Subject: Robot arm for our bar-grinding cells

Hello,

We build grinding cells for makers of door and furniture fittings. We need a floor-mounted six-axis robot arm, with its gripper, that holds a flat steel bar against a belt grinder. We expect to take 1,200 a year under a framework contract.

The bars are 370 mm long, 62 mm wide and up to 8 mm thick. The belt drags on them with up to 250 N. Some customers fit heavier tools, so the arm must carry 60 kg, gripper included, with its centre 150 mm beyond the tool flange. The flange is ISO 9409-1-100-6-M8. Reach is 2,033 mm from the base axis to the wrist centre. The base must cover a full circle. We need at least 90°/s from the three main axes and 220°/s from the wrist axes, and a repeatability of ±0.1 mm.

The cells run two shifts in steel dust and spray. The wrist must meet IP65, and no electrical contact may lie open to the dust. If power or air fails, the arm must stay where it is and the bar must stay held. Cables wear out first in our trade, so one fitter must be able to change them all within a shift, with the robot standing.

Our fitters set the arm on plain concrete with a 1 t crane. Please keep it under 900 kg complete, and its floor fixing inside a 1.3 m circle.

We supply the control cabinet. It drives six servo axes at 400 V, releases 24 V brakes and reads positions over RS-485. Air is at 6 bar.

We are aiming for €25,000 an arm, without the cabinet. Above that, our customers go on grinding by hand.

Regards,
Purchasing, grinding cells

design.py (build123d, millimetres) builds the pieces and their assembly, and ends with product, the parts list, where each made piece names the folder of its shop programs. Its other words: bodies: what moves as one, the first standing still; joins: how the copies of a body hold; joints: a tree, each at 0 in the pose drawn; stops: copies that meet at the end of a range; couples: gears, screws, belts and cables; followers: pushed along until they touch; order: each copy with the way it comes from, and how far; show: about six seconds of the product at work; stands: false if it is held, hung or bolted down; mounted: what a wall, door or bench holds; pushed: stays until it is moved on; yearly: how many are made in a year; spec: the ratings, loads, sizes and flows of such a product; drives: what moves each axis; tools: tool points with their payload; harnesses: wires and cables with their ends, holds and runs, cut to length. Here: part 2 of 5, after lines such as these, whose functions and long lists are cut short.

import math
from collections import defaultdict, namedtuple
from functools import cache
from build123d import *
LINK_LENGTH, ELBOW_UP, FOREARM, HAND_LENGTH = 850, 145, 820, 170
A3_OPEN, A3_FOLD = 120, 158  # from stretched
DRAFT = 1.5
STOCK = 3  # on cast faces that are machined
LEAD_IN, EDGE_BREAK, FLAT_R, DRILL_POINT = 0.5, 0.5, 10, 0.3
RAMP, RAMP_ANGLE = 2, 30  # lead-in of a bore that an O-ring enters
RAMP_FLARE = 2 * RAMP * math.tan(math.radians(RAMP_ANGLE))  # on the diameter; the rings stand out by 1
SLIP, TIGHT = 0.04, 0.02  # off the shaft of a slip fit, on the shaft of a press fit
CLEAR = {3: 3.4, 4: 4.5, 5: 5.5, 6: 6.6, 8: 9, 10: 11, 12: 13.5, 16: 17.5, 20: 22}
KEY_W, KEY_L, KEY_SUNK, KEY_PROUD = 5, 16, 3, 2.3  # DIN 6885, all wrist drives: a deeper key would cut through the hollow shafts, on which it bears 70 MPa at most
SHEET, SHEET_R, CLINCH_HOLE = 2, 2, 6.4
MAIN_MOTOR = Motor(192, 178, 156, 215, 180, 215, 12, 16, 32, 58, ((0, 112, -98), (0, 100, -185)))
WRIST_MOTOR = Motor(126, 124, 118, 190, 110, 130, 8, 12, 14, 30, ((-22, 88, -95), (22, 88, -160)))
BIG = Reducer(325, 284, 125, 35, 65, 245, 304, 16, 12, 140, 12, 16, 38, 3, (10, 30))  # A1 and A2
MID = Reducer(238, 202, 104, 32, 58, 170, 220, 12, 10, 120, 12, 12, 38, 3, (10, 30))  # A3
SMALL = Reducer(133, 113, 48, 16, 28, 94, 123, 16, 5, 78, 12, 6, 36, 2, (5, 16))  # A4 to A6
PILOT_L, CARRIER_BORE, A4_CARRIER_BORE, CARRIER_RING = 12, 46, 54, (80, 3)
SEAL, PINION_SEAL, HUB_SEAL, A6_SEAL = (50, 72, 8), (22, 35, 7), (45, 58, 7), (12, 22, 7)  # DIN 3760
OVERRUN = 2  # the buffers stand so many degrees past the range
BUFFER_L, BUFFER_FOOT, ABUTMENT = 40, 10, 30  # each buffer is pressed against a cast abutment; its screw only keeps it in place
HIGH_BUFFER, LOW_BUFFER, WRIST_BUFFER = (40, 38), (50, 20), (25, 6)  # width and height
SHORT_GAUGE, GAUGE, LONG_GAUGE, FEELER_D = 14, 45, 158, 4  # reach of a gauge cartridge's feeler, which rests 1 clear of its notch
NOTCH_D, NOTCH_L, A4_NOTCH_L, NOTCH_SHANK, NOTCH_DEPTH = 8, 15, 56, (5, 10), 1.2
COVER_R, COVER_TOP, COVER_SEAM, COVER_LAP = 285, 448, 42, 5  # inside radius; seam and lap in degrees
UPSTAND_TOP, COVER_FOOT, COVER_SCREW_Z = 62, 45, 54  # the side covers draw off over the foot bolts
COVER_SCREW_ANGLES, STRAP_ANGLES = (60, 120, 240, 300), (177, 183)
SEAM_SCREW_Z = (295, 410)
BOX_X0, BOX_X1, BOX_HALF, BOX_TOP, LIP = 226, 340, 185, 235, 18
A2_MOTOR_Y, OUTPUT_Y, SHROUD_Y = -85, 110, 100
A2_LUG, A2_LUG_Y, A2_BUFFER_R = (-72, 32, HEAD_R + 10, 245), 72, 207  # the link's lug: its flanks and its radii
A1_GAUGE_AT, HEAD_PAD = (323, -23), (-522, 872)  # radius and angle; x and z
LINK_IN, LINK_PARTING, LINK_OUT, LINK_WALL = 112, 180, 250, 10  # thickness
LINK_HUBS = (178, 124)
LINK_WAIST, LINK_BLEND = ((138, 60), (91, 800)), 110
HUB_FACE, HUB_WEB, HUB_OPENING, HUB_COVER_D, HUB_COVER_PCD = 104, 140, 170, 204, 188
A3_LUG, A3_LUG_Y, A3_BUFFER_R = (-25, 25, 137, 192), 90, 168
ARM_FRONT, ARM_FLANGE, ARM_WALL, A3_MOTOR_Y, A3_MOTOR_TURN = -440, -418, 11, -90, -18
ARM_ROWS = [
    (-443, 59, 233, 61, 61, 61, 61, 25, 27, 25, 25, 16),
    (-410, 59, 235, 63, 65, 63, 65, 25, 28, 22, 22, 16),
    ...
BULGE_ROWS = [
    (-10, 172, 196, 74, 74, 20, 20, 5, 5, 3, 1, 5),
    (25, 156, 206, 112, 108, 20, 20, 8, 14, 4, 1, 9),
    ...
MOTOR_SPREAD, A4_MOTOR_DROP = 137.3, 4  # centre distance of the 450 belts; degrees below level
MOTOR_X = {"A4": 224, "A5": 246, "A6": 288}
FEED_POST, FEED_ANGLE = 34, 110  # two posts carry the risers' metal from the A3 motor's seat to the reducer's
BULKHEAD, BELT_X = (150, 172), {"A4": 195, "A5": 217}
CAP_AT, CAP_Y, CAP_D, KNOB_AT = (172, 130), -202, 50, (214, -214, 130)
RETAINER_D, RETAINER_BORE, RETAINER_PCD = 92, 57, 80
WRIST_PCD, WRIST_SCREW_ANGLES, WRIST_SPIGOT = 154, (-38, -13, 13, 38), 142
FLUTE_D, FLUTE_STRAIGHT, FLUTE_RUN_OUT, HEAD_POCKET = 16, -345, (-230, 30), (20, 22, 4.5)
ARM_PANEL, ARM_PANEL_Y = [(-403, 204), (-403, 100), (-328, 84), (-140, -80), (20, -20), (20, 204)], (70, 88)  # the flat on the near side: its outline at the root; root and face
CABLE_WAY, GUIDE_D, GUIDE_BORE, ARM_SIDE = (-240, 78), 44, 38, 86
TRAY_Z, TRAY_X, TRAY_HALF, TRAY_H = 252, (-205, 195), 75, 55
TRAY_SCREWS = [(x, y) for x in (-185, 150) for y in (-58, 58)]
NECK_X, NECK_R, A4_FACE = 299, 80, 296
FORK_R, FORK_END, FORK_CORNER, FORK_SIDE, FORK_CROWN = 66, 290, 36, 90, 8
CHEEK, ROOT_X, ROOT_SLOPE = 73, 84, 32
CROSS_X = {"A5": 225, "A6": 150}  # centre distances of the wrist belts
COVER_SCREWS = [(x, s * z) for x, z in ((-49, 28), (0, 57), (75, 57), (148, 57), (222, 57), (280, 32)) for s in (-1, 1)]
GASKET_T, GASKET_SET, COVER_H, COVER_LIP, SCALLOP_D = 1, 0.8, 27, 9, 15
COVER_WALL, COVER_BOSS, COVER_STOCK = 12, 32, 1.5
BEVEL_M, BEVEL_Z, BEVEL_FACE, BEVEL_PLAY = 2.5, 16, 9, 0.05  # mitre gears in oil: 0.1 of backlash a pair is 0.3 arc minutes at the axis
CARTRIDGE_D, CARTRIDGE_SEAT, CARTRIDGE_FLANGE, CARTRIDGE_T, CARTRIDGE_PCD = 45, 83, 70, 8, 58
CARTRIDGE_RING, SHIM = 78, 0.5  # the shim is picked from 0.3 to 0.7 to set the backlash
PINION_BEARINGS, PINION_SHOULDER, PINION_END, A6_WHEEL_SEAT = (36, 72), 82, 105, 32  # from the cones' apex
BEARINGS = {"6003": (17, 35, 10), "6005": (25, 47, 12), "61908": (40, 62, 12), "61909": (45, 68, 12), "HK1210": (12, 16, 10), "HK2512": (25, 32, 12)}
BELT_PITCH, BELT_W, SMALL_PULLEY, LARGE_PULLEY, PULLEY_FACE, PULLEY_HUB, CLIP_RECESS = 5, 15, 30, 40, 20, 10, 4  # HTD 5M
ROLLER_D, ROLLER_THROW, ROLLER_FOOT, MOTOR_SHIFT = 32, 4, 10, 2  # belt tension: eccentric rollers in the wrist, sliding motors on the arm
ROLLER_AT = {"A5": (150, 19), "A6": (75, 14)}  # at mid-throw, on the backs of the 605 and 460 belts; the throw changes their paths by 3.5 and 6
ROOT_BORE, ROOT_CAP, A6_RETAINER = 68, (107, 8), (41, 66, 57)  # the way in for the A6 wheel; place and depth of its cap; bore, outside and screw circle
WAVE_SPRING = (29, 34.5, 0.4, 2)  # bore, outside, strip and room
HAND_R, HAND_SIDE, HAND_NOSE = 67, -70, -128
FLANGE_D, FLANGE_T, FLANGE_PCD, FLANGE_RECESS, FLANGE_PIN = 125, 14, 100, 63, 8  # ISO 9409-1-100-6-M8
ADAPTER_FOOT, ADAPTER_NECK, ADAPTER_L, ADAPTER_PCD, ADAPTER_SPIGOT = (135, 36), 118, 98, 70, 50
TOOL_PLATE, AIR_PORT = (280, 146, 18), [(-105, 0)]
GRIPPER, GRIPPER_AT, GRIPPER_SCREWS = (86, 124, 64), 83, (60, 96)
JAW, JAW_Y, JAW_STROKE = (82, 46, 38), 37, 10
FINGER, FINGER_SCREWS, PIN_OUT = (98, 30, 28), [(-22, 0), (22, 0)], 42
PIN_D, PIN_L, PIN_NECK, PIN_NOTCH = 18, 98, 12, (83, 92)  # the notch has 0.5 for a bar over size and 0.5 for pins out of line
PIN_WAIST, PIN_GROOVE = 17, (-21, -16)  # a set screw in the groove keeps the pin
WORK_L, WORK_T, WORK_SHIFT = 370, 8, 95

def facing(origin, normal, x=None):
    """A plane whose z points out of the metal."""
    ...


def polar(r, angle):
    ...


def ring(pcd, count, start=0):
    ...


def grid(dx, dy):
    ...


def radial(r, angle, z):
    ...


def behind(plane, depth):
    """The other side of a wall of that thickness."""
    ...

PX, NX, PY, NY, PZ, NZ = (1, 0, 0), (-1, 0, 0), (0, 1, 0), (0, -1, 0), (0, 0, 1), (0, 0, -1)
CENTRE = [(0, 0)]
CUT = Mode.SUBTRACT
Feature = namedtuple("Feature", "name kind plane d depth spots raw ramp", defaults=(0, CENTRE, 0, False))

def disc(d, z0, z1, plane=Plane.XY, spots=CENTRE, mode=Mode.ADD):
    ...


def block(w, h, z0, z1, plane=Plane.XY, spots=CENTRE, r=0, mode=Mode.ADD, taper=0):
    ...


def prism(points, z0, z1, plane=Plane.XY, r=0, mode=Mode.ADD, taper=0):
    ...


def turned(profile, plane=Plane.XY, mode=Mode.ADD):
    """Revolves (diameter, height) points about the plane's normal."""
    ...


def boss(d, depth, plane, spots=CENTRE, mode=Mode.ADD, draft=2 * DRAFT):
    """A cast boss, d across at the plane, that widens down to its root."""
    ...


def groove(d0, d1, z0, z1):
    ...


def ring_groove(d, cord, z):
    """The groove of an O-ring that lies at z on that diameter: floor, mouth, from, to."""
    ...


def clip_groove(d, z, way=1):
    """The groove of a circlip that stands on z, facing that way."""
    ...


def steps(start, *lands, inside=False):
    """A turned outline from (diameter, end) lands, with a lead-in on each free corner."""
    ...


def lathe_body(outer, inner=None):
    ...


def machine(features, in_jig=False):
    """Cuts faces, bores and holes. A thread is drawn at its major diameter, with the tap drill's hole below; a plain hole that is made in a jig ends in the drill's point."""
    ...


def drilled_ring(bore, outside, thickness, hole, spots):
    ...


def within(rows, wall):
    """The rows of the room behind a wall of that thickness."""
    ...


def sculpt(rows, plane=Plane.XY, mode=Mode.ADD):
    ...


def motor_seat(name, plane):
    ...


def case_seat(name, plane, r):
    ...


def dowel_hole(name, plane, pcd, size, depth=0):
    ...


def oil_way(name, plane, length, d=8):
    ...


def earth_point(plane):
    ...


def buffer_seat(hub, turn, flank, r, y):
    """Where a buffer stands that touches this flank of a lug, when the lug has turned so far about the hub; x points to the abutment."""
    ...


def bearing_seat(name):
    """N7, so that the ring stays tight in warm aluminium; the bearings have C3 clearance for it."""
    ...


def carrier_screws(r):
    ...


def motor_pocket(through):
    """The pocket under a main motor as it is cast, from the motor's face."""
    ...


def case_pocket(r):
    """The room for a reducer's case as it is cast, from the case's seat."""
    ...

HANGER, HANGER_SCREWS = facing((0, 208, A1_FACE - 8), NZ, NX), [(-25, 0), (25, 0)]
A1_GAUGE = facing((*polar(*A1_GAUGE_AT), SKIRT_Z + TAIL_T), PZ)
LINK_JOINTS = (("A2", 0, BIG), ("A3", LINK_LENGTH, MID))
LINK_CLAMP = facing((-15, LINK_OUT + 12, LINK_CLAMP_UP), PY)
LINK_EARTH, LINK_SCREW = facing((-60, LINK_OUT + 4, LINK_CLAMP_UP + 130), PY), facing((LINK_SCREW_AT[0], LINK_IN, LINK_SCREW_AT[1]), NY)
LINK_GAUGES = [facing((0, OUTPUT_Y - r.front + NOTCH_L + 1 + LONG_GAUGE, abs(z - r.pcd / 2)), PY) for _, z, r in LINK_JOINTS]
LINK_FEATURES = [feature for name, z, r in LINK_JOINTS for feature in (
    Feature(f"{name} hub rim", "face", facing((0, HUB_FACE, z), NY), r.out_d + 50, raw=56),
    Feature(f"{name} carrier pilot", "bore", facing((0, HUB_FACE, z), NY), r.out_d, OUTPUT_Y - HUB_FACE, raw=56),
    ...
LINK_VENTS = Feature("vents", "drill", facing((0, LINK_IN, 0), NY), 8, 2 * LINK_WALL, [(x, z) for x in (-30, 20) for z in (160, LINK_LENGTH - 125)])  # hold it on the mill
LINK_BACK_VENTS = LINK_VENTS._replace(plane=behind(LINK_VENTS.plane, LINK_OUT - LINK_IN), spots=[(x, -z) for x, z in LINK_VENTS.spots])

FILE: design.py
def link_slab(inset, edge):
    """The link's body, or the room in it: two hubs and a waisted beam, drafted both ways from the parting."""
    low, high = LINK_HUBS
    slant = math.degrees(math.asin((low - high) / LINK_LENGTH))
    (x0, z0), (x1, z1) = LINK_WAIST
    with BuildPart() as slab:
        with BuildSketch(Plane.XZ.offset(-LINK_PARTING)) as outline:
            Circle(low - inset)
            with Locations((0, LINK_LENGTH)):
                Circle(high - inset)
            head = polar(high - inset, 180 - slant)
            Polygon(polar(low - inset, 180 - slant), (x0 - inset, z0), (x1 - inset, z1), (head[0], head[1] + LINK_LENGTH), align=None)
            fillet([v for v in outline.vertices() if v.X > 0 and 1 < v.Y < LINK_LENGTH - 1], LINK_BLEND + inset)
        extrude(outline.sketch, LINK_PARTING - LINK_IN - inset, dir=NY, taper=DRAFT)
        extrude(outline.sketch, LINK_OUT - LINK_PARTING - inset, dir=PY, taper=DRAFT)
        sides = slab.faces().filter_by(Plane.XZ).sort_by(Axis.Y)
        fillet(sides[0].edges() + sides[-1].edges(), edge)
    return slab.part


@cache
def link_skin():
    with BuildPart() as skin:
        add(link_slab(0, 17))
        for _, z, r in LINK_JOINTS:
            boss(r.out_d + 36, 14, facing((0, HUB_FACE - STOCK, z), NY), draft=20)
            boss(HUB_COVER_D + 2, 8, facing((0, LINK_OUT + 2 + STOCK, z), PY), draft=10)
        for (x0, x1, r0, r1), y, z, way in ((A2_LUG, A2_LUG_Y, 0, 1), (A3_LUG, A3_LUG_Y, LINK_LENGTH, -1)):  # the lugs that meet the buffers
            with BuildSketch(facing((0, LINK_IN + 2, z), NY)) as lug:
                with Locations(((x0 + x1) / 2, way * r1)):
                    Rectangle(x1 - x0, 200)
                Circle(r1, mode=Mode.INTERSECT)
                Circle(r0, mode=CUT)
                fillet(lug.vertices(), 9)
            extrude(lug.sketch, LINK_IN + 2 - y, taper=DRAFT)
            fillet(skin.edges(Select.LAST).filter_by_position(Axis.Y, LINK_IN - 0.1, LINK_IN + 0.1) + skin.edges().filter_by_position(Axis.Y, y - 0.1, y + 0.1).filter_by(Plane.XZ), 4)
        boss(26, 8, LINK_GAUGES[1].offset(STOCK - 1), draft=10)
        boss(22, 10, LINK_EARTH.offset(STOCK), draft=10)
        block(112, 44, -14, 0, LINK_CLAMP, r=12, taper=10)
    return skin.part


@cache
def link_room():
    with BuildPart() as room:
        add(link_slab(LINK_WALL, 8))
        for _, z, r in LINK_JOINTS:
            boss(r.out_pcd + 40, 26, facing((0, HUB_WEB + STOCK, z), PY), mode=CUT, draft=40)
            disc(HUB_OPENING, 0, 120, facing((0, LINK_PARTING, z), PY))
            disc(60, 0, 120, facing((0, LINK_PARTING, z), NY))
    return room.part


def make_link_arm():
    with BuildPart() as link:
        add(link_skin())
        add(link_room(), mode=CUT)
        machine([*LINK_FEATURES, LINK_VENTS, LINK_BACK_VENTS], in_jig=True)
    return link.part


# ================================================================ arm housing
ALONG_ARM = Plane((0, 0, 0), x_dir=PZ, z_dir=PX)
MOTOR_AXES = {"A4": (-polar(MOTOR_SPREAD, A4_MOTOR_DROP)[0], ELBOW_UP - polar(MOTOR_SPREAD, A4_MOTOR_DROP)[1]), "A5": (0, ELBOW_UP - MOTOR_SPREAD), "A6": (0, ELBOW_UP)}
MOTOR_FACES = {axis: facing((MOTOR_X[axis], *MOTOR_AXES[axis]), PX) for axis in MOTOR_X}
A3_MOTOR = Plane(Rot(0, A3_MOTOR_TURN, 0) * facing((0, A3_MOTOR_Y, 0), NY).location)
A3_CASE, FEED_POSTS = facing((0, OUTPUT_Y - MID.seat, 0), PY), ring(MAIN_MOTOR.pcd, 2, FEED_ANGLE)
ARM_NOSE = facing((ARM_FRONT, 0, ELBOW_UP), NX)
WRIST_SCREWS = [polar(WRIST_PCD / 2, way + a) for way in (90, 270) for a in WRIST_SCREW_ANGLES]
WAY_NEAR, WAY_FAR = (facing((CABLE_WAY[0], s * ARM_SIDE, CABLE_WAY[1]), (0, s, 0)) for s in (-1, 1))
BELT_CAPS = [facing((CAP_AT[0], CAP_Y, CAP_AT[1]), NY), facing((182, 80, 55), PY)]  # for the belt tension meter
TRAY_SEAT = Plane.XY.offset(TRAY_Z)
ELBOW_SEAT, ARM_EARTH, A3_DRAIN = facing((-286, ARM_SIDE + 6, 102), PY, PZ), facing((-150, ARM_SIDE + 2, 188), PY), facing((0, 22, -147), NZ)
A3_BUFFERS = [buffer_seat(Pos(), angle - 90, flank, -A3_BUFFER_R, A3_LUG_Y - 2) for flank, angle in zip(A3_LUG, (A3_FOLD + OVERRUN, -A3_OPEN - OVERRUN))]
BULKHEAD_FACE, RETAINER_SCREWS = facing((BULKHEAD[1], 0, ELBOW_UP), PX), ring(RETAINER_PCD, 3, 90)
A4_GAUGE_ANGLE = 210  # it reads a notch pin in the back of the A4 carrier
A4_GAUGE = Plane(Pos(-425, 0, ELBOW_UP) * Rot(A4_GAUGE_ANGLE, 0, 0) * facing((0, SMALL.out_pcd / 2 + NOTCH_D / 2 + 1 + GAUGE, 0), PY).location)
ARM_FEATURES = [
    *case_seat("A3", A3_CASE, MID), *motor_seat("A3", A3_MOTOR),
    Feature("wrist face", "face", ARM_NOSE, 184, raw=104),
    Feature("wrist spigot", "bore", ARM_NOSE, WRIST_SPIGOT, 5, raw=104),
    Feature("wrist screws", "drill", ARM_NOSE, CLEAR[8], ARM_FLANGE - ARM_FRONT + 1, WRIST_SCREWS),
    dowel_hole("wrist", ARM_NOSE, WRIST_PCD, SMALL.dowel), *oil_way("A3 drain", A3_DRAIN, 54), *earth_point(ARM_EARTH),
    *[feature for axis, plane in MOTOR_FACES.items() for feature in (
        Feature(f"{axis} motor face", "flat", plane, (138, 138)),
        Feature(f"{axis} motor spigot", "bore", plane, WRIST_MOTOR.spigot + 2 * MOTOR_SHIFT * (axis in BELT_X), 5, raw=98),
        Feature(f"{axis} motor screws", "tap", plane, WRIST_MOTOR.screw, 19, ring(WRIST_MOTOR.pcd, 4, 45)))],
    Feature("bulkhead face", "face", BULKHEAD_FACE, RETAINER_D + 2, raw=50),
    Feature("A4 shaft bearing", "bore", BULKHEAD_FACE, *bearing_seat("61908"), raw=52),
    Feature("retainer screws", "tap", BULKHEAD_FACE, 5, 12, RETAINER_SCREWS),
    *[feature for plane in (WAY_NEAR, WAY_FAR) for feature in (Feature("cable way face", "face", plane, 58 if plane is WAY_FAR else 70), Feature("cable way", "bore", plane, GUIDE_D, 22))],
    *[feature for plane in BELT_CAPS for feature in (Feature("belt cap face", "face", plane, CAP_D + 12, 14), Feature("belt cap hole", "bore", plane, CAP_D, 26))],
    Feature("tray seats", "face", TRAY_SEAT, 32, spots=TRAY_SCREWS),
    Feature("tray screws", "tap", TRAY_SEAT, 8, 18, TRAY_SCREWS),
    *[Feature("buffer screw", "tap", seat, 6, 12) for seat in A3_BUFFERS],
    Feature("angle seat", "face", ELBOW_SEAT, 90), Feature("angle screws", "tap", ELBOW_SEAT, 8, 17, HANGER_SCREWS),
    Feature("feeler guide", "drill", A4_GAUGE, FEELER_D + 0.2, 38),
    Feature("gauge thread", "tap", A4_GAUGE, 12, 13)]


def along_arm(rows):
    """Rows as seen from behind: the near side changes hands."""
    return [(h, u0, u1, f0, f1, n0, n1, c0, c1, bf, bn, blend) for h, u0, u1, n0, n1, f0, f1, c0, c1, bn, bf, blend in rows]


@cache
def arm_skin():
    with BuildPart() as skin:
        sculpt(along_arm(ARM_ROWS), ALONG_ARM)
        prism(ARM_PANEL, *ARM_PANEL_Y, Plane.XZ, r=45, taper=25)
        sculpt(along_arm(BULGE_ROWS), ALONG_ARM)
        for axis in ("A5", "A6"):
            block(132, 132, 200 - MOTOR_X[axis], STOCK, MOTOR_FACES[axis], r=14)
        block(100, 20, 200, MOTOR_X["A5"] - 4, Plane.YZ, [(0, ELBOW_UP - MOTOR_SPREAD / 2)])  # shuts the belt chamber between the two pads
        block(212, 212, -14, STOCK, A3_MOTOR, r=50, taper=20)
        boss(MID.od + 24, 40, facing((0, SHROUD_Y, 0), PY))
        for plane in (WAY_NEAR, WAY_FAR):
            boss(54 if plane is WAY_FAR else 66, 10, plane.offset(STOCK), draft=20)
        for plane, depth in zip(BELT_CAPS, (22, 10)):
            boss(CAP_D + 6, depth, plane.offset(STOCK), draft=20)
        turned([(0, 2), (8, 2), (10, 0), (18, 0), (22, -2), (25, -22), (0, -22)], facing(KNOB_AT, NY))  # boss beside the belt cap
        boss(26, 56, TRAY_SEAT.offset(STOCK), TRAY_SCREWS, draft=9)
        wide, high = LOW_BUFFER
        for x, half, y0, y1 in ((-BUFFER_L / 2 - 3, wide / 2 + 3, -12, 0), (BUFFER_L / 2, wide / 2 + 1, 0, high)):  # seat and abutment of the A3 buffers
            places = [(seat, u, v) for seat, way in zip(A3_BUFFERS, (1, -1)) for u, v in list(dict.fromkeys([(x, -way * half), (x, way * half), (BUFFER_L / 2, way * half)]))[::way]]
            corners = [seat.from_local_coords((u, -v)) for seat, u, v in places]
            prism([(p.X, -p.Z) for p in corners], y0, y1, facing((0, A3_LUG_Y - 2, 0), PY), r=4, taper=DRAFT)
        boss(22, 14, ARM_EARTH.offset(STOCK), draft=10)
        block(76, 26, -16, STOCK, ELBOW_SEAT, r=8, taper=2 * DRAFT)
        boss(22, 4, A4_GAUGE, draft=35)
        turned([(0, STOCK + 1), (MAIN_MOTOR.spigot - 2 * STOCK, STOCK + 1), *motor_pocket(96)], A3_MOTOR, CUT)
        turned([(0, 60), (MID.od + 9, 60), (MID.od + 5, STOCK), *case_pocket(MID)], A3_CASE, CUT)
    return skin.part


@cache
def arm_room():
    """The shafts' tunnel, the room round the A3 gear chamber, and the belt chamber."""
    with BuildPart() as room:
        sculpt(along_arm(within([*ARM_ROWS[4:-1], (212, *ARM_ROWS[-1][1:])], ARM_WALL)), ALONG_ARM)
        sculpt(along_arm(within([(*row[:5], 40, 40, *row[7:]) for row in (*BULGE_ROWS[1:-1], (210, *BULGE_ROWS[-1][1:]))], ARM_WALL)), ALONG_ARM)
        turned([(0, -100), (256, -100), (256, -58), (204, -42), (90, -42), (90, -10), (220, -10), (226, 12), (244, 24), (270, 40), (270, 100), (0, 100)], facing((0, 0, 0), PY), CUT)
        prism([(-300, 184), (-260, 184), (-190, 240), (-300, 240)], -100, 100, Plane.XZ, mode=CUT)  # metal under the flutes
        disc(34, -50, 0, A3_DRAIN, mode=CUT)  # and round the A3 drain
        disc(FEED_POST, A3_MOTOR_Y - A3_CASE.origin.Y, 0, A3_MOTOR, FEED_POSTS, CUT)
        block(130, 170, BULKHEAD[0], BULKHEAD[1] + STOCK, Plane.YZ, [(20, ELBOW_UP + 38)], r=20, mode=CUT)
        disc(108, ARM_FRONT - 20, -250, Plane.YZ, [(0, ELBOW_UP)])
        disc(54, BULKHEAD[0] - 10, BULKHEAD[1] + 10, Plane.YZ, [(0, ELBOW_UP)])
        block(78, 200, 190, MOTOR_X["A5"] - 14, Plane.YZ, [(0, ELBOW_UP - MOTOR_SPREAD / 2)], r=20)
        for axis in MOTOR_X:
            disc(102, 200 - MOTOR_X[axis], 20, MOTOR_FACES[axis])
    return room.part


def flute_path(y, z):
    """The centre line of the groove behind a wrist screw; the upper ones run out on the arm's back."""
    start, end = (ARM_FLANGE + 10, y, ELBOW_UP + z), (FLUTE_STRAIGHT, y, ELBOW_UP + z)
    run_out = [Edge.make_tangent_arc(end, PX, (FLUTE_RUN_OUT[0], y, end[2] + FLUTE_RUN_OUT[1]))] * (z > 0)
    return Wire([Edge.make_line(start, end), *run_out])


def make_arm_housing():
    with BuildPart() as arm:
        add(arm_skin())
        add(arm_room(), mode=CUT)
        machine(ARM_FEATURES, in_jig=True)
        for y, z in WRIST_SCREWS:
            out = math.copysign(1, z)
            floor = facing((ARM_FLANGE + HEAD_POCKET[0] / 2, y, ELBOW_UP + z - out * (FLUTE_D / 2 + 0.5)), (0, 0, out))
            if z > 0:
                block(*HEAD_POCKET[:2], 0, 50, floor, r=HEAD_POCKET[2], mode=CUT)
                with BuildSketch(facing(flute_path(y, z) @ 0, PX)) as groove:
                    with Locations((0, 25)):
                        SlotCenterToCenter(50, FLUTE_D, rotation=90)
                sweep(groove.sketch, flute_path(y, z), mode=CUT)
            else:
                length = FLUTE_STRAIGHT - ARM_FLANGE
                block(length, HEAD_POCKET[1], 0, 60, floor, [((length - HEAD_POCKET[0]) / 2, 0)], r=HEAD_POCKET[2], mode=CUT)
    return arm.part


def make_bearing_retainer():  # keeps the A4 shaft's bearing in the bulkhead
    return drilled_ring(RETAINER_BORE, RETAINER_D, SHEET, CLEAR[5], RETAINER_SCREWS)


# ================================================================ wrist fork, covers and swing body
def fork_outline(plane, grow=0):
    r = FORK_R + grow
    with BuildSketch(plane) as outline:
        Circle(r)
        Rectangle(FORK_END + min(grow, grow / 2), 2 * r, align=(Align.MIN, Align.CENTER))
        fillet(outline.vertices().group_by(Axis.X)[-1], FORK_CORNER + min(grow, 0))
    return outline.sketch


def fork_side(x, side, y=FORK_SIDE):
    return facing((x, side * y, 0), (0, side, 0))


def cartridge_seat(name, plane, depth):
    return [Feature(f"{name} cartridge seat", "bore", plane, CARTRIDGE_D, depth, raw=38, ramp=True),
            Feature(f"{name} cartridge screws", "tap", plane, 4, 12, ring(CARTRIDGE_PCD, 4, 45))]


FORK_NECK, FORK_SEAT = facing((NECK_X, 0, 0), PX), facing((0, CHEEK, 0), NY)
FORK_ROOT, A6_BEARING_FACE = facing((ROOT_CAP[0], 0, 0), NX), facing((CROSS_X["A6"] + A6_WHEEL_SEAT, 0, 0), NX)
A6_RETAINER_SCREWS = ring(A6_RETAINER[2], 4, 45)
CARTRIDGES = {"A5": (CROSS_X["A5"], 1), "A6": (CROSS_X["A6"], -1), "trunnion": (0, -1)}
ROLLERS = {axis: (fork_side(x - ROLLER_THROW, CARTRIDGES[axis][1]), [(0, up)]) for axis, (x, up) in ROLLER_AT.items()}
FORK_PLUGS = [facing((x, 30, s * (FORK_R + 6)), (0, 0, s)) for x, s in ((240, 1), (157, -1))]  # oil filler and drain
A5_BUFFERS = [Plane(Pos(ROOT_X, 0, 0) * Rot(0, s * ROOT_SLOPE, 0) * facing((0, 0, s * 66), NX).location) for s in (-1, 1)]
A5_GAUGE = fork_side(SMALL.pcd / 2, 1, CHEEK + SHORT_GAUGE)  # under the far cover; it reads a notch pin in the A5 case
FORK_JIG_HOLES = [*[feature for plane in FORK_PLUGS for feature in oil_way("oil", plane, 20)], *[Feature("buffer stud", "tap", plane, 6, 12) for plane in A5_BUFFERS],
                  Feature("retainer screws", "tap", A6_BEARING_FACE, 4, 12, A6_RETAINER_SCREWS)]
FORK_FEATURES = [
    Feature("neck face", "face", FORK_NECK, 2 * NECK_R + 10, raw=44),
    Feature("A4 carrier pilot", "bore", FORK_NECK, SMALL.out_d, NECK_X - A4_FACE, raw=44),
    Feature("A5 wheel bearing", "bore", facing((A4_FACE, 0, 0), PX), *bearing_seat("61908"), raw=50),
    Feature("A5 wheel seal", "bore", facing((A4_FACE - BEARINGS["61908"][2], 0, 0), PX), HUB_SEAL[1], HUB_SEAL[2] + 1, raw=50),
    dowel_hole("A4 carrier", facing((A4_FACE, 0, 0), PX), SMALL.out_pcd, SMALL.dowel),
    dowel_hole("A5 carrier", fork_side(0, 1), SMALL.out_pcd, SMALL.dowel, FORK_SIDE - CHEEK + 4),
    Feature("gauge seat", "face", A5_GAUGE, 28),
    Feature("gauge thread", "tap", A5_GAUGE, 12, 21),
    Feature("A4 carrier screws", "tap", facing((A4_FACE, 0, 0), PX), SMALL.out_screw, 16, carrier_screws(SMALL)),
    Feature("root face", "face", FORK_ROOT, ROOT_BORE + 6, ROOT_CAP[0] - ROOT_X, raw=ROOT_BORE - 10),
    Feature("way for the A6 wheel", "bore", FORK_ROOT, ROOT_BORE, A6_BEARING_FACE.origin.X - ROOT_CAP[0], raw=38, ramp=True),
    Feature("A6 wheel bearing", "bore", A6_BEARING_FACE, *bearing_seat("6005"), raw=38),
    *[feature for name, (x, side) in CARTRIDGES.items() for feature in (
        Feature(f"{name} flange recess", "bore", fork_side(x, side), CARTRIDGE_FLANGE + 1, FORK_SIDE - CARTRIDGE_SEAT + SHIM, raw=38),
        *cartridge_seat(name, fork_side(x, side, CARTRIDGE_SEAT - SHIM), 24))],
    Feature("pilot bush seat", "bore", fork_side(0, 1), CARRIER_BORE, FORK_SIDE - CHEEK + 4, raw=38),
    Feature("A5 carrier screws", "drill", fork_side(0, 1), CLEAR[6], FORK_SIDE - CHEEK + 4, carrier_screws(SMALL)),
    Feature("A5 screw heads", "drill", fork_side(0, 1), 11, 6, carrier_screws(SMALL), raw=CLEAR[6]),
    *[Feature("roller screw", "tap", plane, 6, 11.5, spots) for plane, spots in ROLLERS.values()],
    *[Feature("cover screws", "tap", fork_side(0, side), 5, 12, COVER_SCREWS) for side in (-1, 1)]]


def fork_gap():
    """The side view of the room in which the swing body turns."""
    rise = 100 * math.tan(math.radians(ROOT_SLOPE))
    return [(-100, -100), (ROOT_X + rise, -100), (ROOT_X, 0), (ROOT_X + rise, 100), (-100, 100)]


@cache
def fork_skin():
    with BuildPart() as skin:
        loft([fork_outline(Plane.XZ.offset(y), grow) for y, grow in ((-FORK_SIDE - STOCK, -0.5), (0, FORK_CROWN), (FORK_SIDE + STOCK, -0.5))])
        turned([(0, -70), (2 * FORK_R - 10, -70), (2 * NECK_R, -14), (2 * NECK_R, STOCK), (0, STOCK)], FORK_NECK)
        with BuildPart(mode=CUT) as gap:
            prism(fork_gap(), -CHEEK - 1, CHEEK + 1, Plane.XZ, r=20)
            fillet(gap.faces().filter_by(Plane.XZ).edges(), 3)
        disc(SMALL.out_d + 4, -2, STOCK, FORK_SEAT)
    return skin.part


@cache
def fork_room():
    """The two gear chambers, which share their oil through two windows, and the cored holes that lead to them."""
    with BuildPart() as room:
        prism([(104, 0), (136, -56), (178, -56), (178, 56), (136, 56)], -64, 64, Plane.XZ, r=10)
        block(70, 112, -64, 64, Plane.XZ, [(235, 0)], r=16)
        disc(ROOT_BORE + 16, 100, sum(ROOT_CAP) + 4, Plane.YZ, mode=CUT)  # metal all round the sealing cap
        disc(ROOT_BORE - 8, 60, 140, Plane.YZ)
        disc(40, 60, 220, Plane.YZ)
        disc(52, 250, NECK_X + 30, Plane.YZ)
        block(70, 22, 160, 220, Plane.YZ, [(0, -44), (0, 44)], r=8)
        for plane in A5_BUFFERS:
            boss(22, 22, plane, mode=CUT)
        for x, side in CARTRIDGES.values():
            disc(39, -60 if x else -2 * FORK_SIDE - 30, 30, fork_side(x, side))
    return room.part


def make_wrist_fork():
    with BuildPart() as fork:
        add(fork_skin())
        add(fork_room(), mode=CUT)
        block(800, 2 * FORK_SIDE, -100, 100, mode=Mode.INTERSECT)
        disc(SMALL.od, 0, STOCK, FORK_SEAT, mode=CUT)
        machine(FORK_FEATURES + FORK_JIG_HOLES)
    return fork.part


def make_a6_retainer():  # lies behind the A6 wheel, and holds its bearing's outer ring against the shoulder
    return drilled_ring(*A6_RETAINER[:2], SHEET, CLEAR[4], A6_RETAINER_SCREWS)


WRIST_COVER_FEATURES = [Feature("screw holes", "drill", behind(Plane.XY, 0), CLEAR[5], COVER_LIP + COVER_STOCK + 1, COVER_SCREWS),
                        Feature("screw seats", "drill", Plane.XY.offset(COVER_LIP + COVER_STOCK), 11, COVER_STOCK, COVER_SCREWS, raw=CLEAR[5])]


def cover_mouth(plane, grow=0):
    """The opening of a wrist cover: an even wall, with a boss behind each screw."""
    with BuildSketch(plane) as outline:
        add(fork_outline(Plane.XY, grow - COVER_WALL))
        with Locations(*COVER_SCREWS):
            Circle(COVER_BOSS / 2 - grow, mode=CUT)
        fillet([v for v in outline.vertices() if min(math.dist((v.X, v.Y), spot) for spot in COVER_SCREWS) < COVER_BOSS / 2 - grow + 0.1], 8 + grow)
    return outline.sketch


@cache
def wrist_cover_casting():
    parting = Plane.XY.offset(-COVER_STOCK)
    with BuildPart() as cover:
        extrude(fork_outline(parting), COVER_H + COVER_STOCK, taper=2)
        fillet(cover.faces().sort_by(Axis.Z)[-1].edges(), 7)
        for x, y in COVER_SCREWS:
            outward = math.degrees(math.atan2(y - math.copysign(FORK_R - FORK_CORNER, y) * (x > 0), min(x, 0) + max(x - FORK_END + FORK_CORNER, 0)))
            with BuildSketch(Plane.XY.offset(COVER_LIP + COVER_STOCK)) as scallop:
                with Locations(Pos(x, y) * Rot(0, 0, outward)):
                    SlotCenterPoint((8, 0), (0, 0), SCALLOP_D)
            extrude(scallop.sketch, COVER_H, taper=-6, mode=CUT)
        with BuildPart(mode=CUT) as hollow:
            extrude(cover_mouth(parting), COVER_H + COVER_STOCK - 4)
            draft(hollow.faces().filter_by(Plane.XY, reverse=True), parting, 3)
            fillet(hollow.faces().sort_by(Axis.Z)[-1].edges(), 5)
    return cover.part


def make_wrist_cover():
    with BuildPart() as cover:
        add(wrist_cover_casting())
        split(bisect_by=Plane.XY)
        machine(WRIST_COVER_FEATURES)
    return cover.part


def make_cover_gasket():
    with BuildPart() as gasket:
        extrude(fork_outline(Plane.XY), GASKET_T)
        extrude(cover_mouth(Plane.XY), GASKET_T, mode=CUT)
        disc(CLEAR[5], 0, GASKET_T, spots=COVER_SCREWS, mode=CUT)
    return gasket.part


A5_CASE, A6_CASE = facing((0, CHEEK - SMALL.seat, 0), PY), facing((HAND_NOSE, 0, 0), NX)

HAND_CARTRIDGE, HAND_BEARING = facing((SHIM - CARTRIDGE_SEAT, 0, 0), NX), facing((0, HAND_SIDE, 0), NY)
HAND_FILLER, HAND_DRAIN = facing((0, -10, HAND_R - 3), PZ), facing((0, -10, -HAND_R), NZ)
A6_GAUGE_TILT = -30  # it reads a notch pin in the back of the A6 carrier
A6_GAUGE = Plane(Rot(A6_GAUGE_TILT, 0, 0) * facing((-97, 0, SMALL.out_pcd / 2 + NOTCH_D / 2 + 1 + SHORT_GAUGE), PZ).location)
A6_GAUGE_FEATURES = [Feature("gauge seat", "face", A6_GAUGE, 24, 11), Feature("gauge thread", "tap", A6_GAUGE, 12, 17)]
HAND_JIG_HOLES = oil_way("drain", HAND_DRAIN, 18)
HAND_FEATURES = [
    Feature("A5 case face", "face", A5_CASE, SMALL.od + 5, 28, raw=100),
    Feature("A5 case pilot", "bore", A5_CASE, SMALL.pilot, SMALL.length - SMALL.seat + 1, raw=100, ramp=True),
    *case_seat("A5", A5_CASE, SMALL)[2:],
    Feature("bearing face", "face", HAND_BEARING, 2 * HAND_R + 6, raw=48),
    Feature("trunnion bearing", "bore", HAND_BEARING, *bearing_seat("61909"), raw=48),
    Feature("trunnion seal", "bore", HAND_BEARING.offset(-BEARINGS["61909"][2]), HUB_SEAL[1], HUB_SEAL[2] + 1, raw=48),
    Feature("A6 case face", "face", A6_CASE, 2 * HAND_R + 6, raw=100),
    Feature("A6 case pilot", "bore", A6_CASE, SMALL.pilot, SMALL.length - SMALL.seat + 1, raw=60, ramp=True),
    Feature("room for the notch pin", "bore", A6_CASE.offset(-21), SMALL.out_pcd + NOTCH_D + 6, 16, raw=60),
    Feature("flange recess", "bore", HAND_CARTRIDGE.offset(CARTRIDGE_T + SHIM), CARTRIDGE_FLANGE + 2, CARTRIDGE_T + SHIM, raw=38),
    *cartridge_seat("A6", HAND_CARTRIDGE, 42),
    *case_seat("A6", A6_CASE, SMALL)[2:],
    Feature("filler seat", "face", HAND_FILLER, 26),
    Feature("filler thread", "tap", HAND_FILLER, 16, 20)]


@cache
def swing_body_skin():
    with BuildPart() as skin:
        turned([(0, HAND_SIDE - STOCK), (2 * HAND_R - 14, HAND_SIDE - STOCK), (2 * HAND_R - 2, HAND_SIDE + 6), (2 * HAND_R + 2, 0), (2 * HAND_R - 1, A5_CASE.origin.Y + STOCK), (0, A5_CASE.origin.Y + STOCK)], facing((0, 0, 0), PY))
        turned([(0, STOCK), (2 * HAND_R, STOCK), (2 * HAND_R, -58), (2 * HAND_R - 10, -70), (2 * HAND_R - 14, -110), (0, -110)], A6_CASE)
        turned([(0, 40), (108, 40), (102, -85), (90, -91), (53, -91), (51, -125), (0, -125)], A5_CASE, CUT)  # gear chamber
    return skin.part


def swing_body_room():
    with BuildPart() as room:
        turned([(0, 20), (106, 20), (106, -16), (102, -18), (66, -18), (66, -40), (39, -42), (39, -95), (0, -95)], A6_CASE)
    return room.part


def make_swing_body():
    with BuildPart() as body:
        add(swing_body_skin())
        add(swing_body_room(), mode=CUT)
        machine(HAND_FEATURES + A6_GAUGE_FEATURES + HAND_JIG_HOLES)
    return body.part


# ================================================================ wrist drive
def keyway(shaft_d, z):
    with BuildSketch(facing((shaft_d / 2 - KEY_SUNK, 0, z), PX, PZ)) as slot:
        SlotOverall(KEY_L, KEY_W)
    extrude(slot.sketch, KEY_SUNK, mode=CUT)


def hub_keyway(bore, z0, z1, width=KEY_W, proud=KEY_PROUD):
    block(bore / 2 + proud, width, z0, z1, spots=[((bore / 2 + proud) / 2, 0)], mode=CUT)


CONE = BEVEL_M * BEVEL_Z / math.sqrt(2)  # from the apex to the pitch circle
BEVEL_TIP = (BEVEL_M * (BEVEL_Z + math.sqrt(2)), BEVEL_M * (BEVEL_Z - math.sqrt(2)) / 2)
BEVEL_BLANK = [tuple(round(v * k, 1) for v in BEVEL_TIP) for k in (1 - BEVEL_FACE / CONE, 1)]
BEVEL_ROOT, BEVEL_BACK = 1.2 * BEVEL_M, 27


def bevel_flank():
    """Root, pitch and tip points of a flank on the back cone: (half the gap, height above the pitch cone)."""
    base, points = CONE * math.cos(math.radians(20)), []
    involute = lambda r: math.sqrt(max(r / base, 1) ** 2 - 1) - math.acos(min(base / r, 1))
    for r in (CONE - BEVEL_ROOT, CONE, CONE + BEVEL_ROOT):
        half = (math.pi * BEVEL_M / 2 + BEVEL_PLAY) / (2 * CONE) + involute(r) - involute(CONE)
        points.append((max(r * math.sin(half), 0.64 * BEVEL_M), r * math.cos(half) - CONE))
    return points


def bevel_teeth(first_gap):
    flank, along = bevel_flank(), Vector(1, 0, 1).normalized()
    sections = []
    for k in (0.5, 1.3):
        with BuildSketch(Plane(along * CONE * k, NY, -along)) as gap:
            with BuildLine():
                right = ThreePointArc(*[(k * w, -k * h) for w, h in flank])
                left = ThreePointArc(*[(-k * w, -k * h) for w, h in flank])
                Line(right @ 0, left @ 0)
                Line(right @ 1, left @ 1)
            make_face()
        sections.append(gap.sketch)
    cutter = loft(sections, ruled=True, mode=Mode.PRIVATE)
    with PolarLocations(0, BEVEL_Z, start_angle=first_gap):
        add(cutter, mode=CUT)


def bevel_outline(*lands):
    return BEVEL_BLANK + steps(BEVEL_BLANK[1][1], (BEVEL_BLANK[1][0], BEVEL_BACK), *lands)[2:]


SHAFT_D = WRIST_MOTOR.shaft
A6_D, A5_TUBE, A4_TUBE = 12, (26, 25, 14), (45, 40, 30)  # outside, ends, bore
PINION = bevel_outline((PINION_SEAL[0], PINION_BEARINGS[0]), (BEARINGS["6003"][0] + TIGHT / 2, PINION_SHOULDER - 0.5), (SHAFT_D - TIGHT, PINION_END))
PINION_KEY, PINION_GAP = PINION_SHOULDER + 12, 180 / BEVEL_Z
END_SCREW = 12
PINION_THREAD = Feature("end screw", "tap", Plane.XY.offset(PINION_END), 5, END_SCREW + 1)
A5_WHEEL_CLIP = A4_FACE - CROSS_X["A5"]
A5_WHEEL_SEAT, A5_WHEEL_END = A5_WHEEL_CLIP - BEARINGS["61908"][2], A5_WHEEL_CLIP + 5
A5_WHEEL = bevel_outline((HUB_SEAL[0], A5_WHEEL_SEAT), (BEARINGS["61908"][0] + TIGHT / 2, A5_WHEEL_END))
A5_SOCKET, A5_RELIEF, A5_WHEEL_GROOVE = A5_WHEEL_END - 28, (31, 4), clip_groove(BEARINGS["61908"][0], A5_WHEEL_CLIP)
A6_SEAL_AT, A5_LOCK = A5_SOCKET - A6_SEAL[2] - 1, (23, A5_SOCKET + 17)  # the floor and the middle of the groove in the A5 shaft
A5_WHEEL_BORE = steps(BEVEL_BLANK[0][1], (16, A6_SEAL_AT), (A6_SEAL[1], A5_SOCKET), (A5_TUBE[1], A5_WHEEL_END), inside=True)
A5_WHEEL_SCREW = Feature("set screw", "tap", radial(BEARINGS["61908"][0] / 2, 180, A5_LOCK[1]), 5, 10)  # holds the A5 shaft lengthwise; the bearing covers it
A6_WHEEL_CLIP = A6_WHEEL_SEAT + BEARINGS["6005"][2]
A6_WHEEL_END, A6_WHEEL_GROOVE = A6_WHEEL_CLIP + 4, clip_groove(BEARINGS["6005"][0], A6_WHEEL_CLIP)
A6_WHEEL = bevel_outline((30, A6_WHEEL_SEAT), (BEARINGS["6005"][0] + TIGHT / 2, A6_WHEEL_END))
A6_WHEEL_BORE = steps(BEVEL_BLANK[0][1], (A6_D, A6_WHEEL_END), inside=True)


def make_bevel_pinion():
    with BuildPart() as pinion:
        lathe_body(PINION)
        bevel_teeth(PINION_GAP)
        keyway(SHAFT_D, PINION_KEY)
        machine([PINION_THREAD])
    return pinion.part


def make_a5_bevel_wheel():
    with BuildPart() as wheel:
        lathe_body(A5_WHEEL, A5_WHEEL_BORE)
        bevel_teeth(0)
        disc(A5_RELIEF[0], A5_SOCKET, A5_SOCKET + A5_RELIEF[1], mode=CUT)  # chip room for the broach
        hub_keyway(A5_TUBE[1], A5_SOCKET, A5_WHEEL_END)
        groove(*A5_WHEEL_GROOVE)
        machine([A5_WHEEL_SCREW])
    return wheel.part


def make_a6_bevel_wheel():
    with BuildPart() as wheel:
        lathe_body(A6_WHEEL, A6_WHEEL_BORE)
        bevel_teeth(0)
        hub_keyway(A6_D, 0, A6_WHEEL_END)
        groove(*A6_WHEEL_GROOVE)
    return wheel.part


# The three shafts lie along z, which counts along the arm from A3. Each is held lengthwise at one end and floats at the other: A4 in the bulkhead,
STEADY_DEPTH = 120
A4_BACK = A4_FACE + SMALL.length - FOREARM
A4_END, A5_END = BELT_X["A4"] + PULLEY_FACE / 2, BELT_X["A5"] + PULLEY_FACE / 2 + PULLEY_HUB
A6_END = MOTOR_X["A6"] - WRIST_MOTOR.shaft_l - 1
A5_START, A6_START = CROSS_X["A5"] + A5_SOCKET + 0.5 - FOREARM, CROSS_X["A6"] + 14 - FOREARM
A4_NEEDLES, A5_CLIPS = A4_END - BEARINGS["HK2512"][2] - 0.5, ((BELT_X["A5"] - PULLEY_FACE / 2 + CLIP_RECESS, -1), (A5_END - CLIP_RECESS, 1))
A4_SHAFT = steps(A4_BACK + 5, (A4_TUBE[1] - SLIP, A4_BACK + 34), (A4_TUBE[0], BULKHEAD[1] - BEARINGS["61908"][2]), (A4_TUBE[1] + TIGHT / 2, BULKHEAD[1] + 1), (A4_TUBE[1] - SLIP, A4_END))
A4_SHAFT_BORE = steps(A4_BACK + 5, (A4_TUBE[2], A4_NEEDLES), (BEARINGS["HK2512"][1] - TIGHT, A4_END), inside=True)
A5_JOURNAL = (A5_TUBE[1] - TIGHT / 2, A4_NEEDLES - 3, A4_END + 3)
A5_SHAFT = steps(A5_START, (A5_TUBE[1] - SLIP, A5_START + 30), (A5_TUBE[0], A5_JOURNAL[1]), A5_JOURNAL[::2], (A5_TUBE[1] - SLIP, A5_END))
A5_SHAFT_BORE = steps(A5_START, (A5_TUBE[2], A5_END), inside=True)
A5_SHAFT_ENDS = [facing((0, 0, A5_START), NZ), facing((0, 0, A5_END), PZ)]
STEADY_SEATS = [feature for end in A5_SHAFT_ENDS for feature in (Feature("way to the seat", "drill", end, 16.5, STEADY_DEPTH - 14), Feature("needle bearing seat", "ream", end, BEARINGS["HK1210"][1] - TIGHT, STEADY_DEPTH + 1))]
A6_COLLAR = CROSS_X["A6"] + A6_WHEEL_END - FOREARM
A6_SEATS = [(A6_D + TIGHT, A6_START, A6_COLLAR - LEAD_IN), (A6_D - TIGHT / 2, A6_COLLAR + 6, A6_END - 20), (A6_D - SLIP, A6_END - 20, A6_END)]
A6_SHAFT = steps(A6_START, A6_SEATS[0][::2], (A6_D + 1, A6_SEATS[1][1] + LEAD_IN))[:-1] + steps(A6_SEATS[1][1] - LEAD_IN, A6_SEATS[1][::2], A6_SEATS[2][::2])[1:]
A6_SHAFT_THREAD = Feature("end screw", "tap", facing((0, 0, A6_START), NZ), 5, 10)
SHAFT_KEYS = {"A4": (A4_BACK + 18, A4_END - 21), "A5": (A5_START + 16, A5_END - 15), "A6": (A6_START + 21, A6_END - 10)}
SHAFT_GROOVES = {"A4": [clip_groove(A4_TUBE[1], BULKHEAD[1])],
                 "A5": [(A5_LOCK[0], A5_TUBE[0], *[CROSS_X["A5"] - FOREARM + A5_LOCK[1] + s * 2.55 for s in (-1, 1)]), *[clip_groove(A5_TUBE[1], *clip) for clip in A5_CLIPS]]}
COUPLING_D, COUPLING_ENDS = 32, (A5_END + 1.5, MOTOR_X["A6"] - 6)
MOTOR_KEY = 19  # from a wrist motor's flange
COUPLING_SCREWS = [Feature("set screw", "tap", radial(COUPLING_D / 2, 0, MOTOR_X["A6"] - MOTOR_KEY), 5, 11)]
COUPLING, COUPLING_BORE = steps(COUPLING_ENDS[0], (COUPLING_D, COUPLING_ENDS[1])), steps(COUPLING_ENDS[0], (A6_D, A6_END), (SHAFT_D, COUPLING_ENDS[1]), inside=True)


def drive_shaft(outer, inner, seat, keys, grooves=(), features=()):
    with BuildPart() as shaft:
        lathe_body(outer, inner)
        for z in keys:
            keyway(seat, z)
        for sizes in grooves:
            groove(*sizes)
        machine(features, in_jig=True)
    return shaft.part


def make_a4_shaft():
    return drive_shaft(A4_SHAFT, A4_SHAFT_BORE, A4_TUBE[1], SHAFT_KEYS["A4"], SHAFT_GROOVES["A4"])


def make_a5_shaft():
    return drive_shaft(A5_SHAFT, A5_SHAFT_BORE, A5_TUBE[1], SHAFT_KEYS["A5"], SHAFT_GROOVES["A5"], STEADY_SEATS)


def make_a6_shaft():
    return drive_shaft(A6_SHAFT, None, A6_D, SHAFT_KEYS["A6"], features=[A6_SHAFT_THREAD])


STUB_SOCKET, DRAW_SCREW, DRAW_THREAD = 32, 75, 12  # one screw draws pulley and stub shaft into the A5 reducer's input, so no press loads its bearings
STUB_SHAFT = steps(CHEEK - STUB_SOCKET + 1, (SHAFT_D - TIGHT, CHEEK - 6.5), (20, PINION_SHOULDER), (SHAFT_D - TIGHT, PINION_END))
STUB_SHAFT_BORE = Feature("way for the draw screw", "drill", Plane.XY.offset(PINION_END), CLEAR[5], PINION_END - STUB_SHAFT[0][1] + 2)
STUB_KEYS = (CHEEK - 19, PINION_KEY)


def make_a5_stub_shaft():  # from the A5 belt into the reducer
    return drive_shaft(STUB_SHAFT, None, SHAFT_D, STUB_KEYS, features=[STUB_SHAFT_BORE])


def make_coupling():
    with BuildPart() as sleeve:
        lathe_body(COUPLING, COUPLING_BORE)
        hub_keyway(SHAFT_D, *COUPLING_ENDS)
        machine(COUPLING_SCREWS)
    return sleeve.part


def turned_and_drilled(outer, inner, features=(), in_jig=False):
    with BuildPart() as piece:
        lathe_body(outer, inner)
        machine(features, in_jig)
    return piece.part


CARTRIDGE_TOP = Plane.XY.offset(CARTRIDGE_SEAT + CARTRIDGE_T)
CARTRIDGE_NOSE, CARTRIDGE_GROOVE = PINION_BEARINGS[0] - PINION_SEAL[2] - 1, ring_groove(CARTRIDGE_D, 2, CARTRIDGE_RING)
CARTRIDGE = steps(CARTRIDGE_NOSE, (CARTRIDGE_D - TIGHT, CARTRIDGE_SEAT), (CARTRIDGE_FLANGE, CARTRIDGE_SEAT + CARTRIDGE_T))
SPACER_ENDS = (PINION_BEARINGS[0] + BEARINGS["6003"][2], PINION_BEARINGS[1])
SPACER, SPACER_BORE = steps(SPACER_ENDS[0], (22, SPACER_ENDS[1])), steps(SPACER_ENDS[0], (BEARINGS["6003"][0] + 0.1, SPACER_ENDS[1]), inside=True)
# The front bearing locates the pinion and takes the teeth's thrust. The back one's outer ring slides, and a wave spring loads the pair the same way
SPRING_SEAT = PINION_BEARINGS[1] - WAVE_SPRING[3]
CARTRIDGE_BORE = steps(CARTRIDGE_NOSE, (BEARINGS["6003"][1] - TIGHT / 2, SPACER_ENDS[0]), (28, SPRING_SEAT), (BEARINGS["6003"][1] + TIGHT, CARTRIDGE_SEAT + CARTRIDGE_T), inside=True)
CARTRIDGE_FEATURES = [Feature("screw holes", "drill", CARTRIDGE_TOP, CLEAR[4], CARTRIDGE_T + 1, ring(CARTRIDGE_PCD, 4, 45)),
                      Feature("screw heads", "drill", CARTRIDGE_TOP, 8, 4, ring(CARTRIDGE_PCD, 4, 45), raw=CLEAR[4])]


def make_cartridge():
    with BuildPart() as sleeve:
        lathe_body(CARTRIDGE, CARTRIDGE_BORE)
        groove(*CARTRIDGE_GROOVE)
        machine(CARTRIDGE_FEATURES)
    return sleeve.part


def make_bearing_spacer():  # between the inner rings, so that neither the press nor the end screw loads the balls
    return turned_and_drilled(SPACER, SPACER_BORE)


def make_cartridge_shim():
    return drilled_ring(CARTRIDGE_D + 0.5, CARTRIDGE_FLANGE - 1, SHIM, CLEAR[4], ring(CARTRIDGE_PCD, 4, 45))


def notch_pin_outline(length):
    return steps(-NOTCH_SHANK[1], (NOTCH_SHANK[0] + TIGHT, 0), (NOTCH_D, length))


def make_notch_pin(length):  # a gauge's feeler drops into the V in its end or in its side at the axis's zero
    v = [(-NOTCH_DEPTH, 0), (0, -NOTCH_DEPTH), (NOTCH_DEPTH, 0)]
    with BuildPart() as pin:
        lathe_body(notch_pin_outline(length))
        prism(v, -NOTCH_D, NOTCH_D, Plane((0, 0, length), PY, PX), mode=CUT)
        prism(v, 0, length, Plane((NOTCH_D / 2, 0, 0), NY, PZ), mode=CUT)
    return pin.part


PILOT_BUSH = steps(CHEEK - 5, (CARRIER_BORE - TIGHT, CHEEK + 1), (CARRIER_BORE + 2 * TIGHT, FORK_SIDE))
PILOT_BUSH_BORE = steps(CHEEK - 5, (26, FORK_SIDE), inside=True)
PILOT_BUSH_FEATURES = [Feature("threads for a puller", "tap", Plane.XY.offset(FORK_SIDE), 5, 12, ring(36, 2, 90))]
PULL_DOWEL = (SMALL.dowel[0], 24, 7)  # tight in the cheek, from whose face it can be drawn; its diamond head slips into the A5 carrier


def make_pilot_bush():  # centres the A5 carrier in the fork
    return turned_and_drilled(PILOT_BUSH, PILOT_BUSH_BORE, PILOT_BUSH_FEATURES)


A4_SEAT, A4_REAR = A4_FACE + SMALL.front, FOREARM + ARM_FRONT
A4_HOUSING = steps(NECK_X + 1.5, (2 * NECK_R + 2, A4_REAR - 40), (2 * NECK_R + 11, A4_REAR), (WRIST_SPIGOT - SLIP, A4_REAR + 4))
A4_HOUSING_BORE = steps(NECK_X + 1.5, (SMALL.pilot, A4_SEAT), (SMALL.od + 2, A4_REAR + 4), inside=True)
A4_HOUSING_BORE[2:4] = (SMALL.pilot, A4_SEAT - RAMP), (SMALL.pilot + RAMP_FLARE, A4_SEAT)  # for the case's O-ring
A4_HOUSING_FEATURES = [Feature("case screws", "tap", Plane.XY.offset(A4_SEAT), SMALL.screw, 15, ring(SMALL.pcd, SMALL.count, 180 / SMALL.count)),
                       Feature("wrist screws", "tap", Plane.XY.offset(A4_REAR), 8, 21, WRIST_SCREWS),
                       dowel_hole("case", Plane.XY.offset(A4_SEAT), SMALL.pcd, SMALL.dowel), dowel_hole("wrist", Plane.XY.offset(A4_REAR), WRIST_PCD, SMALL.dowel)]


def make_a4_housing():
    return turned_and_drilled(A4_HOUSING, A4_HOUSING_BORE, A4_HOUSING_FEATURES, in_jig=True)


GUIDE_TUBE, GUIDE_TUBE_BORE = steps(-ARM_SIDE, (GUIDE_D + 2 * TIGHT, ARM_SIDE)), steps(-ARM_SIDE, (GUIDE_BORE, ARM_SIDE), inside=True)


def make_guide_tube():  # takes the motor cables through the arm
    return turned_and_drilled(GUIDE_TUBE, GUIDE_TUBE_BORE)


# ================================================================ tool flange and gripper
FLANGE_SCREWS, FLANGE_PIN_AT = ring(FLANGE_PCD, 6, 30), [(FLANGE_PCD / 2, 0)]
TOOL_FLANGE = steps(-FLANGE_T - 3, (FLANGE_D, 0))
TOOL_FLANGE_BORE = steps(-FLANGE_T - 3, (SMALL.out_d, -FLANGE_T), (40, -6), (FLANGE_RECESS, 0), inside=True)
TOOL_FLANGE_FEATURES = [Feature("carrier screws", "drill", Plane.XY, CLEAR[6], FLANGE_T + 1, carrier_screws(SMALL)),
                        Feature("screw heads", "drill", Plane.XY, 11, 7, carrier_screws(SMALL), raw=CLEAR[6]),
                        Feature("tool screws", "tap", Plane.XY, 8, FLANGE_T + 6, FLANGE_SCREWS),
                        dowel_hole("carrier", Plane.XY, SMALL.out_pcd, SMALL.dowel, FLANGE_T + 1),
                        Feature("tool pin", "ream", Plane.XY, FLANGE_PIN, 8, FLANGE_PIN_AT)]


def make_tool_flange():
    return turned_and_drilled(TOOL_FLANGE, TOOL_FLANGE_BORE, TOOL_FLANGE_FEATURES)


ADAPTER_TOP, ADAPTER_SEAT = Plane.XY.offset(ADAPTER_L), 18
ADAPTER_PLAY = 2 * SLIP  # in the flange's recess, as ISO 9409-1 clocks the tool by a round pin
ADAPTER = steps(-5, (FLANGE_RECESS - ADAPTER_PLAY, 0), ADAPTER_FOOT, (ADAPTER_NECK, ADAPTER_L), (ADAPTER_SPIGOT - SLIP, ADAPTER_L + 5))
ADAPTER_BORE = steps(-5, (40, ADAPTER_L + 5), inside=True)
ADAPTER_FEATURES = [Feature("flange screws", "drill", behind(Plane.XY, 0), CLEAR[8], ADAPTER_SEAT + 1, FLANGE_SCREWS),
                    Feature("flange pin", "ream", behind(Plane.XY, 0), FLANGE_PIN, 9, FLANGE_PIN_AT),
                    Feature("screw heads", "drill", ADAPTER_TOP, 14, ADAPTER_L - ADAPTER_SEAT, FLANGE_SCREWS, raw=CLEAR[8]),
                    Feature("plate screws", "tap", ADAPTER_TOP, 8, 20, ring(ADAPTER_PCD, 4, 45)),
                    dowel_hole("plate", ADAPTER_TOP, ADAPTER_PCD, BIG.dowel)]


def make_adapter():
    return turned_and_drilled(ADAPTER, ADAPTER_BORE, ADAPTER_FEATURES)


TOOL_PLATE_TOP = Plane.XY.offset(TOOL_PLATE[2])
GRIPPER_BOLTS = [(s * GRIPPER_AT + x, y) for s in (-1, 1) for x, y in grid(*GRIPPER_SCREWS)]
TOOL_PLATE_FEATURES = [Feature("adapter spigot", "bore", TOOL_PLATE_TOP, ADAPTER_SPIGOT, TOOL_PLATE[2] + 0.5),
                       Feature("adapter screws", "drill", TOOL_PLATE_TOP, CLEAR[8], TOOL_PLATE[2] + 0.5, ring(ADAPTER_PCD, 4, 45)),
                       dowel_hole("adapter", TOOL_PLATE_TOP, ADAPTER_PCD, BIG.dowel, TOOL_PLATE[2] + 0.5),
                       Feature("air port", "tap", TOOL_PLATE_TOP, 10, TOOL_PLATE[2] + 3, AIR_PORT),
                       Feature("gripper screws", "drill", TOOL_PLATE_TOP, CLEAR[8], TOOL_PLATE[2] + 0.5, GRIPPER_BOLTS),
                       Feature("screw heads", "drill", TOOL_PLATE_TOP, 14, 8, GRIPPER_BOLTS, raw=CLEAR[8])]


def make_gripper_plate():
    with BuildPart() as plate:
        block(*TOOL_PLATE[:2], 0, TOOL_PLATE[2], r=4)
        machine(TOOL_PLATE_FEATURES)
    return plate.part


FINGER_TOP, FINGER_MIDDLE = Plane.XY.offset(FINGER[2]), PIN_OUT + FINGER[1] / 2 - FINGER[0] / 2
FINGER_FEATURES = [Feature("jaw screws", "drill", FINGER_TOP, CLEAR[8], FINGER[2] + 0.5, FINGER_SCREWS),
                   Feature("screw heads", "drill", FINGER_TOP, 14, 8, FINGER_SCREWS, raw=CLEAR[8]),
                   Feature("pin seat", "ream", FINGER_TOP, PIN_D, FINGER[2] + 0.5, [(PIN_OUT, 0)])]
PIN_SCREW = Feature("set screw", "tap", facing((PIN_OUT + FINGER[1] / 2, 0, FINGER[2] + sum(PIN_GROOVE) / 2), PX), 5, 9)


def make_finger():
    with BuildPart() as finger:
        block(*FINGER[:2], 0, FINGER[2], spots=[(FINGER_MIDDLE, 0)], r=3)
        machine([*FINGER_FEATURES, PIN_SCREW])
    return finger.part


GRIP_PIN = steps(-FINGER[2], (PIN_D - SLIP, 1), (PIN_D, PIN_L))


def make_grip_pin():
    with BuildPart() as pin:
        lathe_body(GRIP_PIN)
        for d, (z0, z1) in ((PIN_NECK, PIN_NOTCH), (PIN_WAIST, PIN_GROOVE)):  # for the edge of the work and for the set screw
            groove(d, PIN_D, z0, z1)
    return pin.part


def make_work_bar():
    with BuildPart() as bar:
        block(WORK_L, 2 * JAW_Y - PIN_NECK, 0, WORK_T, r=20)
    return bar.part


# ================================================================ sheet metal
def clinch_holes(plane, spots=CENTRE):
    return Feature("clinch nuts", "drill", plane, CLINCH_HOLE, 2 * SHEET, spots)


BEND_ROOM = SHEET + SHEET_R
SIDE_START, SIDE_SWEEP = COVER_SEAM - COVER_LAP, 179.8 - COVER_SEAM + COVER_LAP
# Screws round the base, as (angle, height)
FOOT_SCREWS, STRAP_FOOT, STRAP_HEAD = ([(a, z) for a in angles] for angles, z in ((COVER_SCREW_ANGLES, COVER_SCREW_Z), (STRAP_ANGLES, COVER_SCREW_Z), (STRAP_ANGLES, SEAM_SCREW_Z[1])))
SEAM_SCREWS = [(s * (COVER_SEAM - COVER_LAP / 2) % 360, z) for s in (-1, 1) for z in SEAM_SCREW_Z]
A1_NOTCH = facing((*polar(*A1_GAUGE_AT), A1_GAUGE.origin.Z - SHORT_GAUGE - 1 - NOTCH_L), PZ, (*polar(1, A1_GAUGE_AT[1]), 0))
LID_TOP = BOX_TOP + GASKET_SET
Cover = namedtuple("Cover", "r start sweep z0 z1 window holes")


def base_cover(r, start, sweep_angle, z0, plain, nuts=(), window=None):
    planes = lambda spots: [radial(r + SHEET, a, z) for a, z in spots if (a - start) % 360 < sweep_angle]
    return Cover(r, start, sweep_angle, z0, COVER_TOP, window, [Feature("screw hole", "drill", p, CLEAR[5], 2 * SHEET) for p in planes(plain)] + [clinch_holes(p) for p in planes(nuts)])
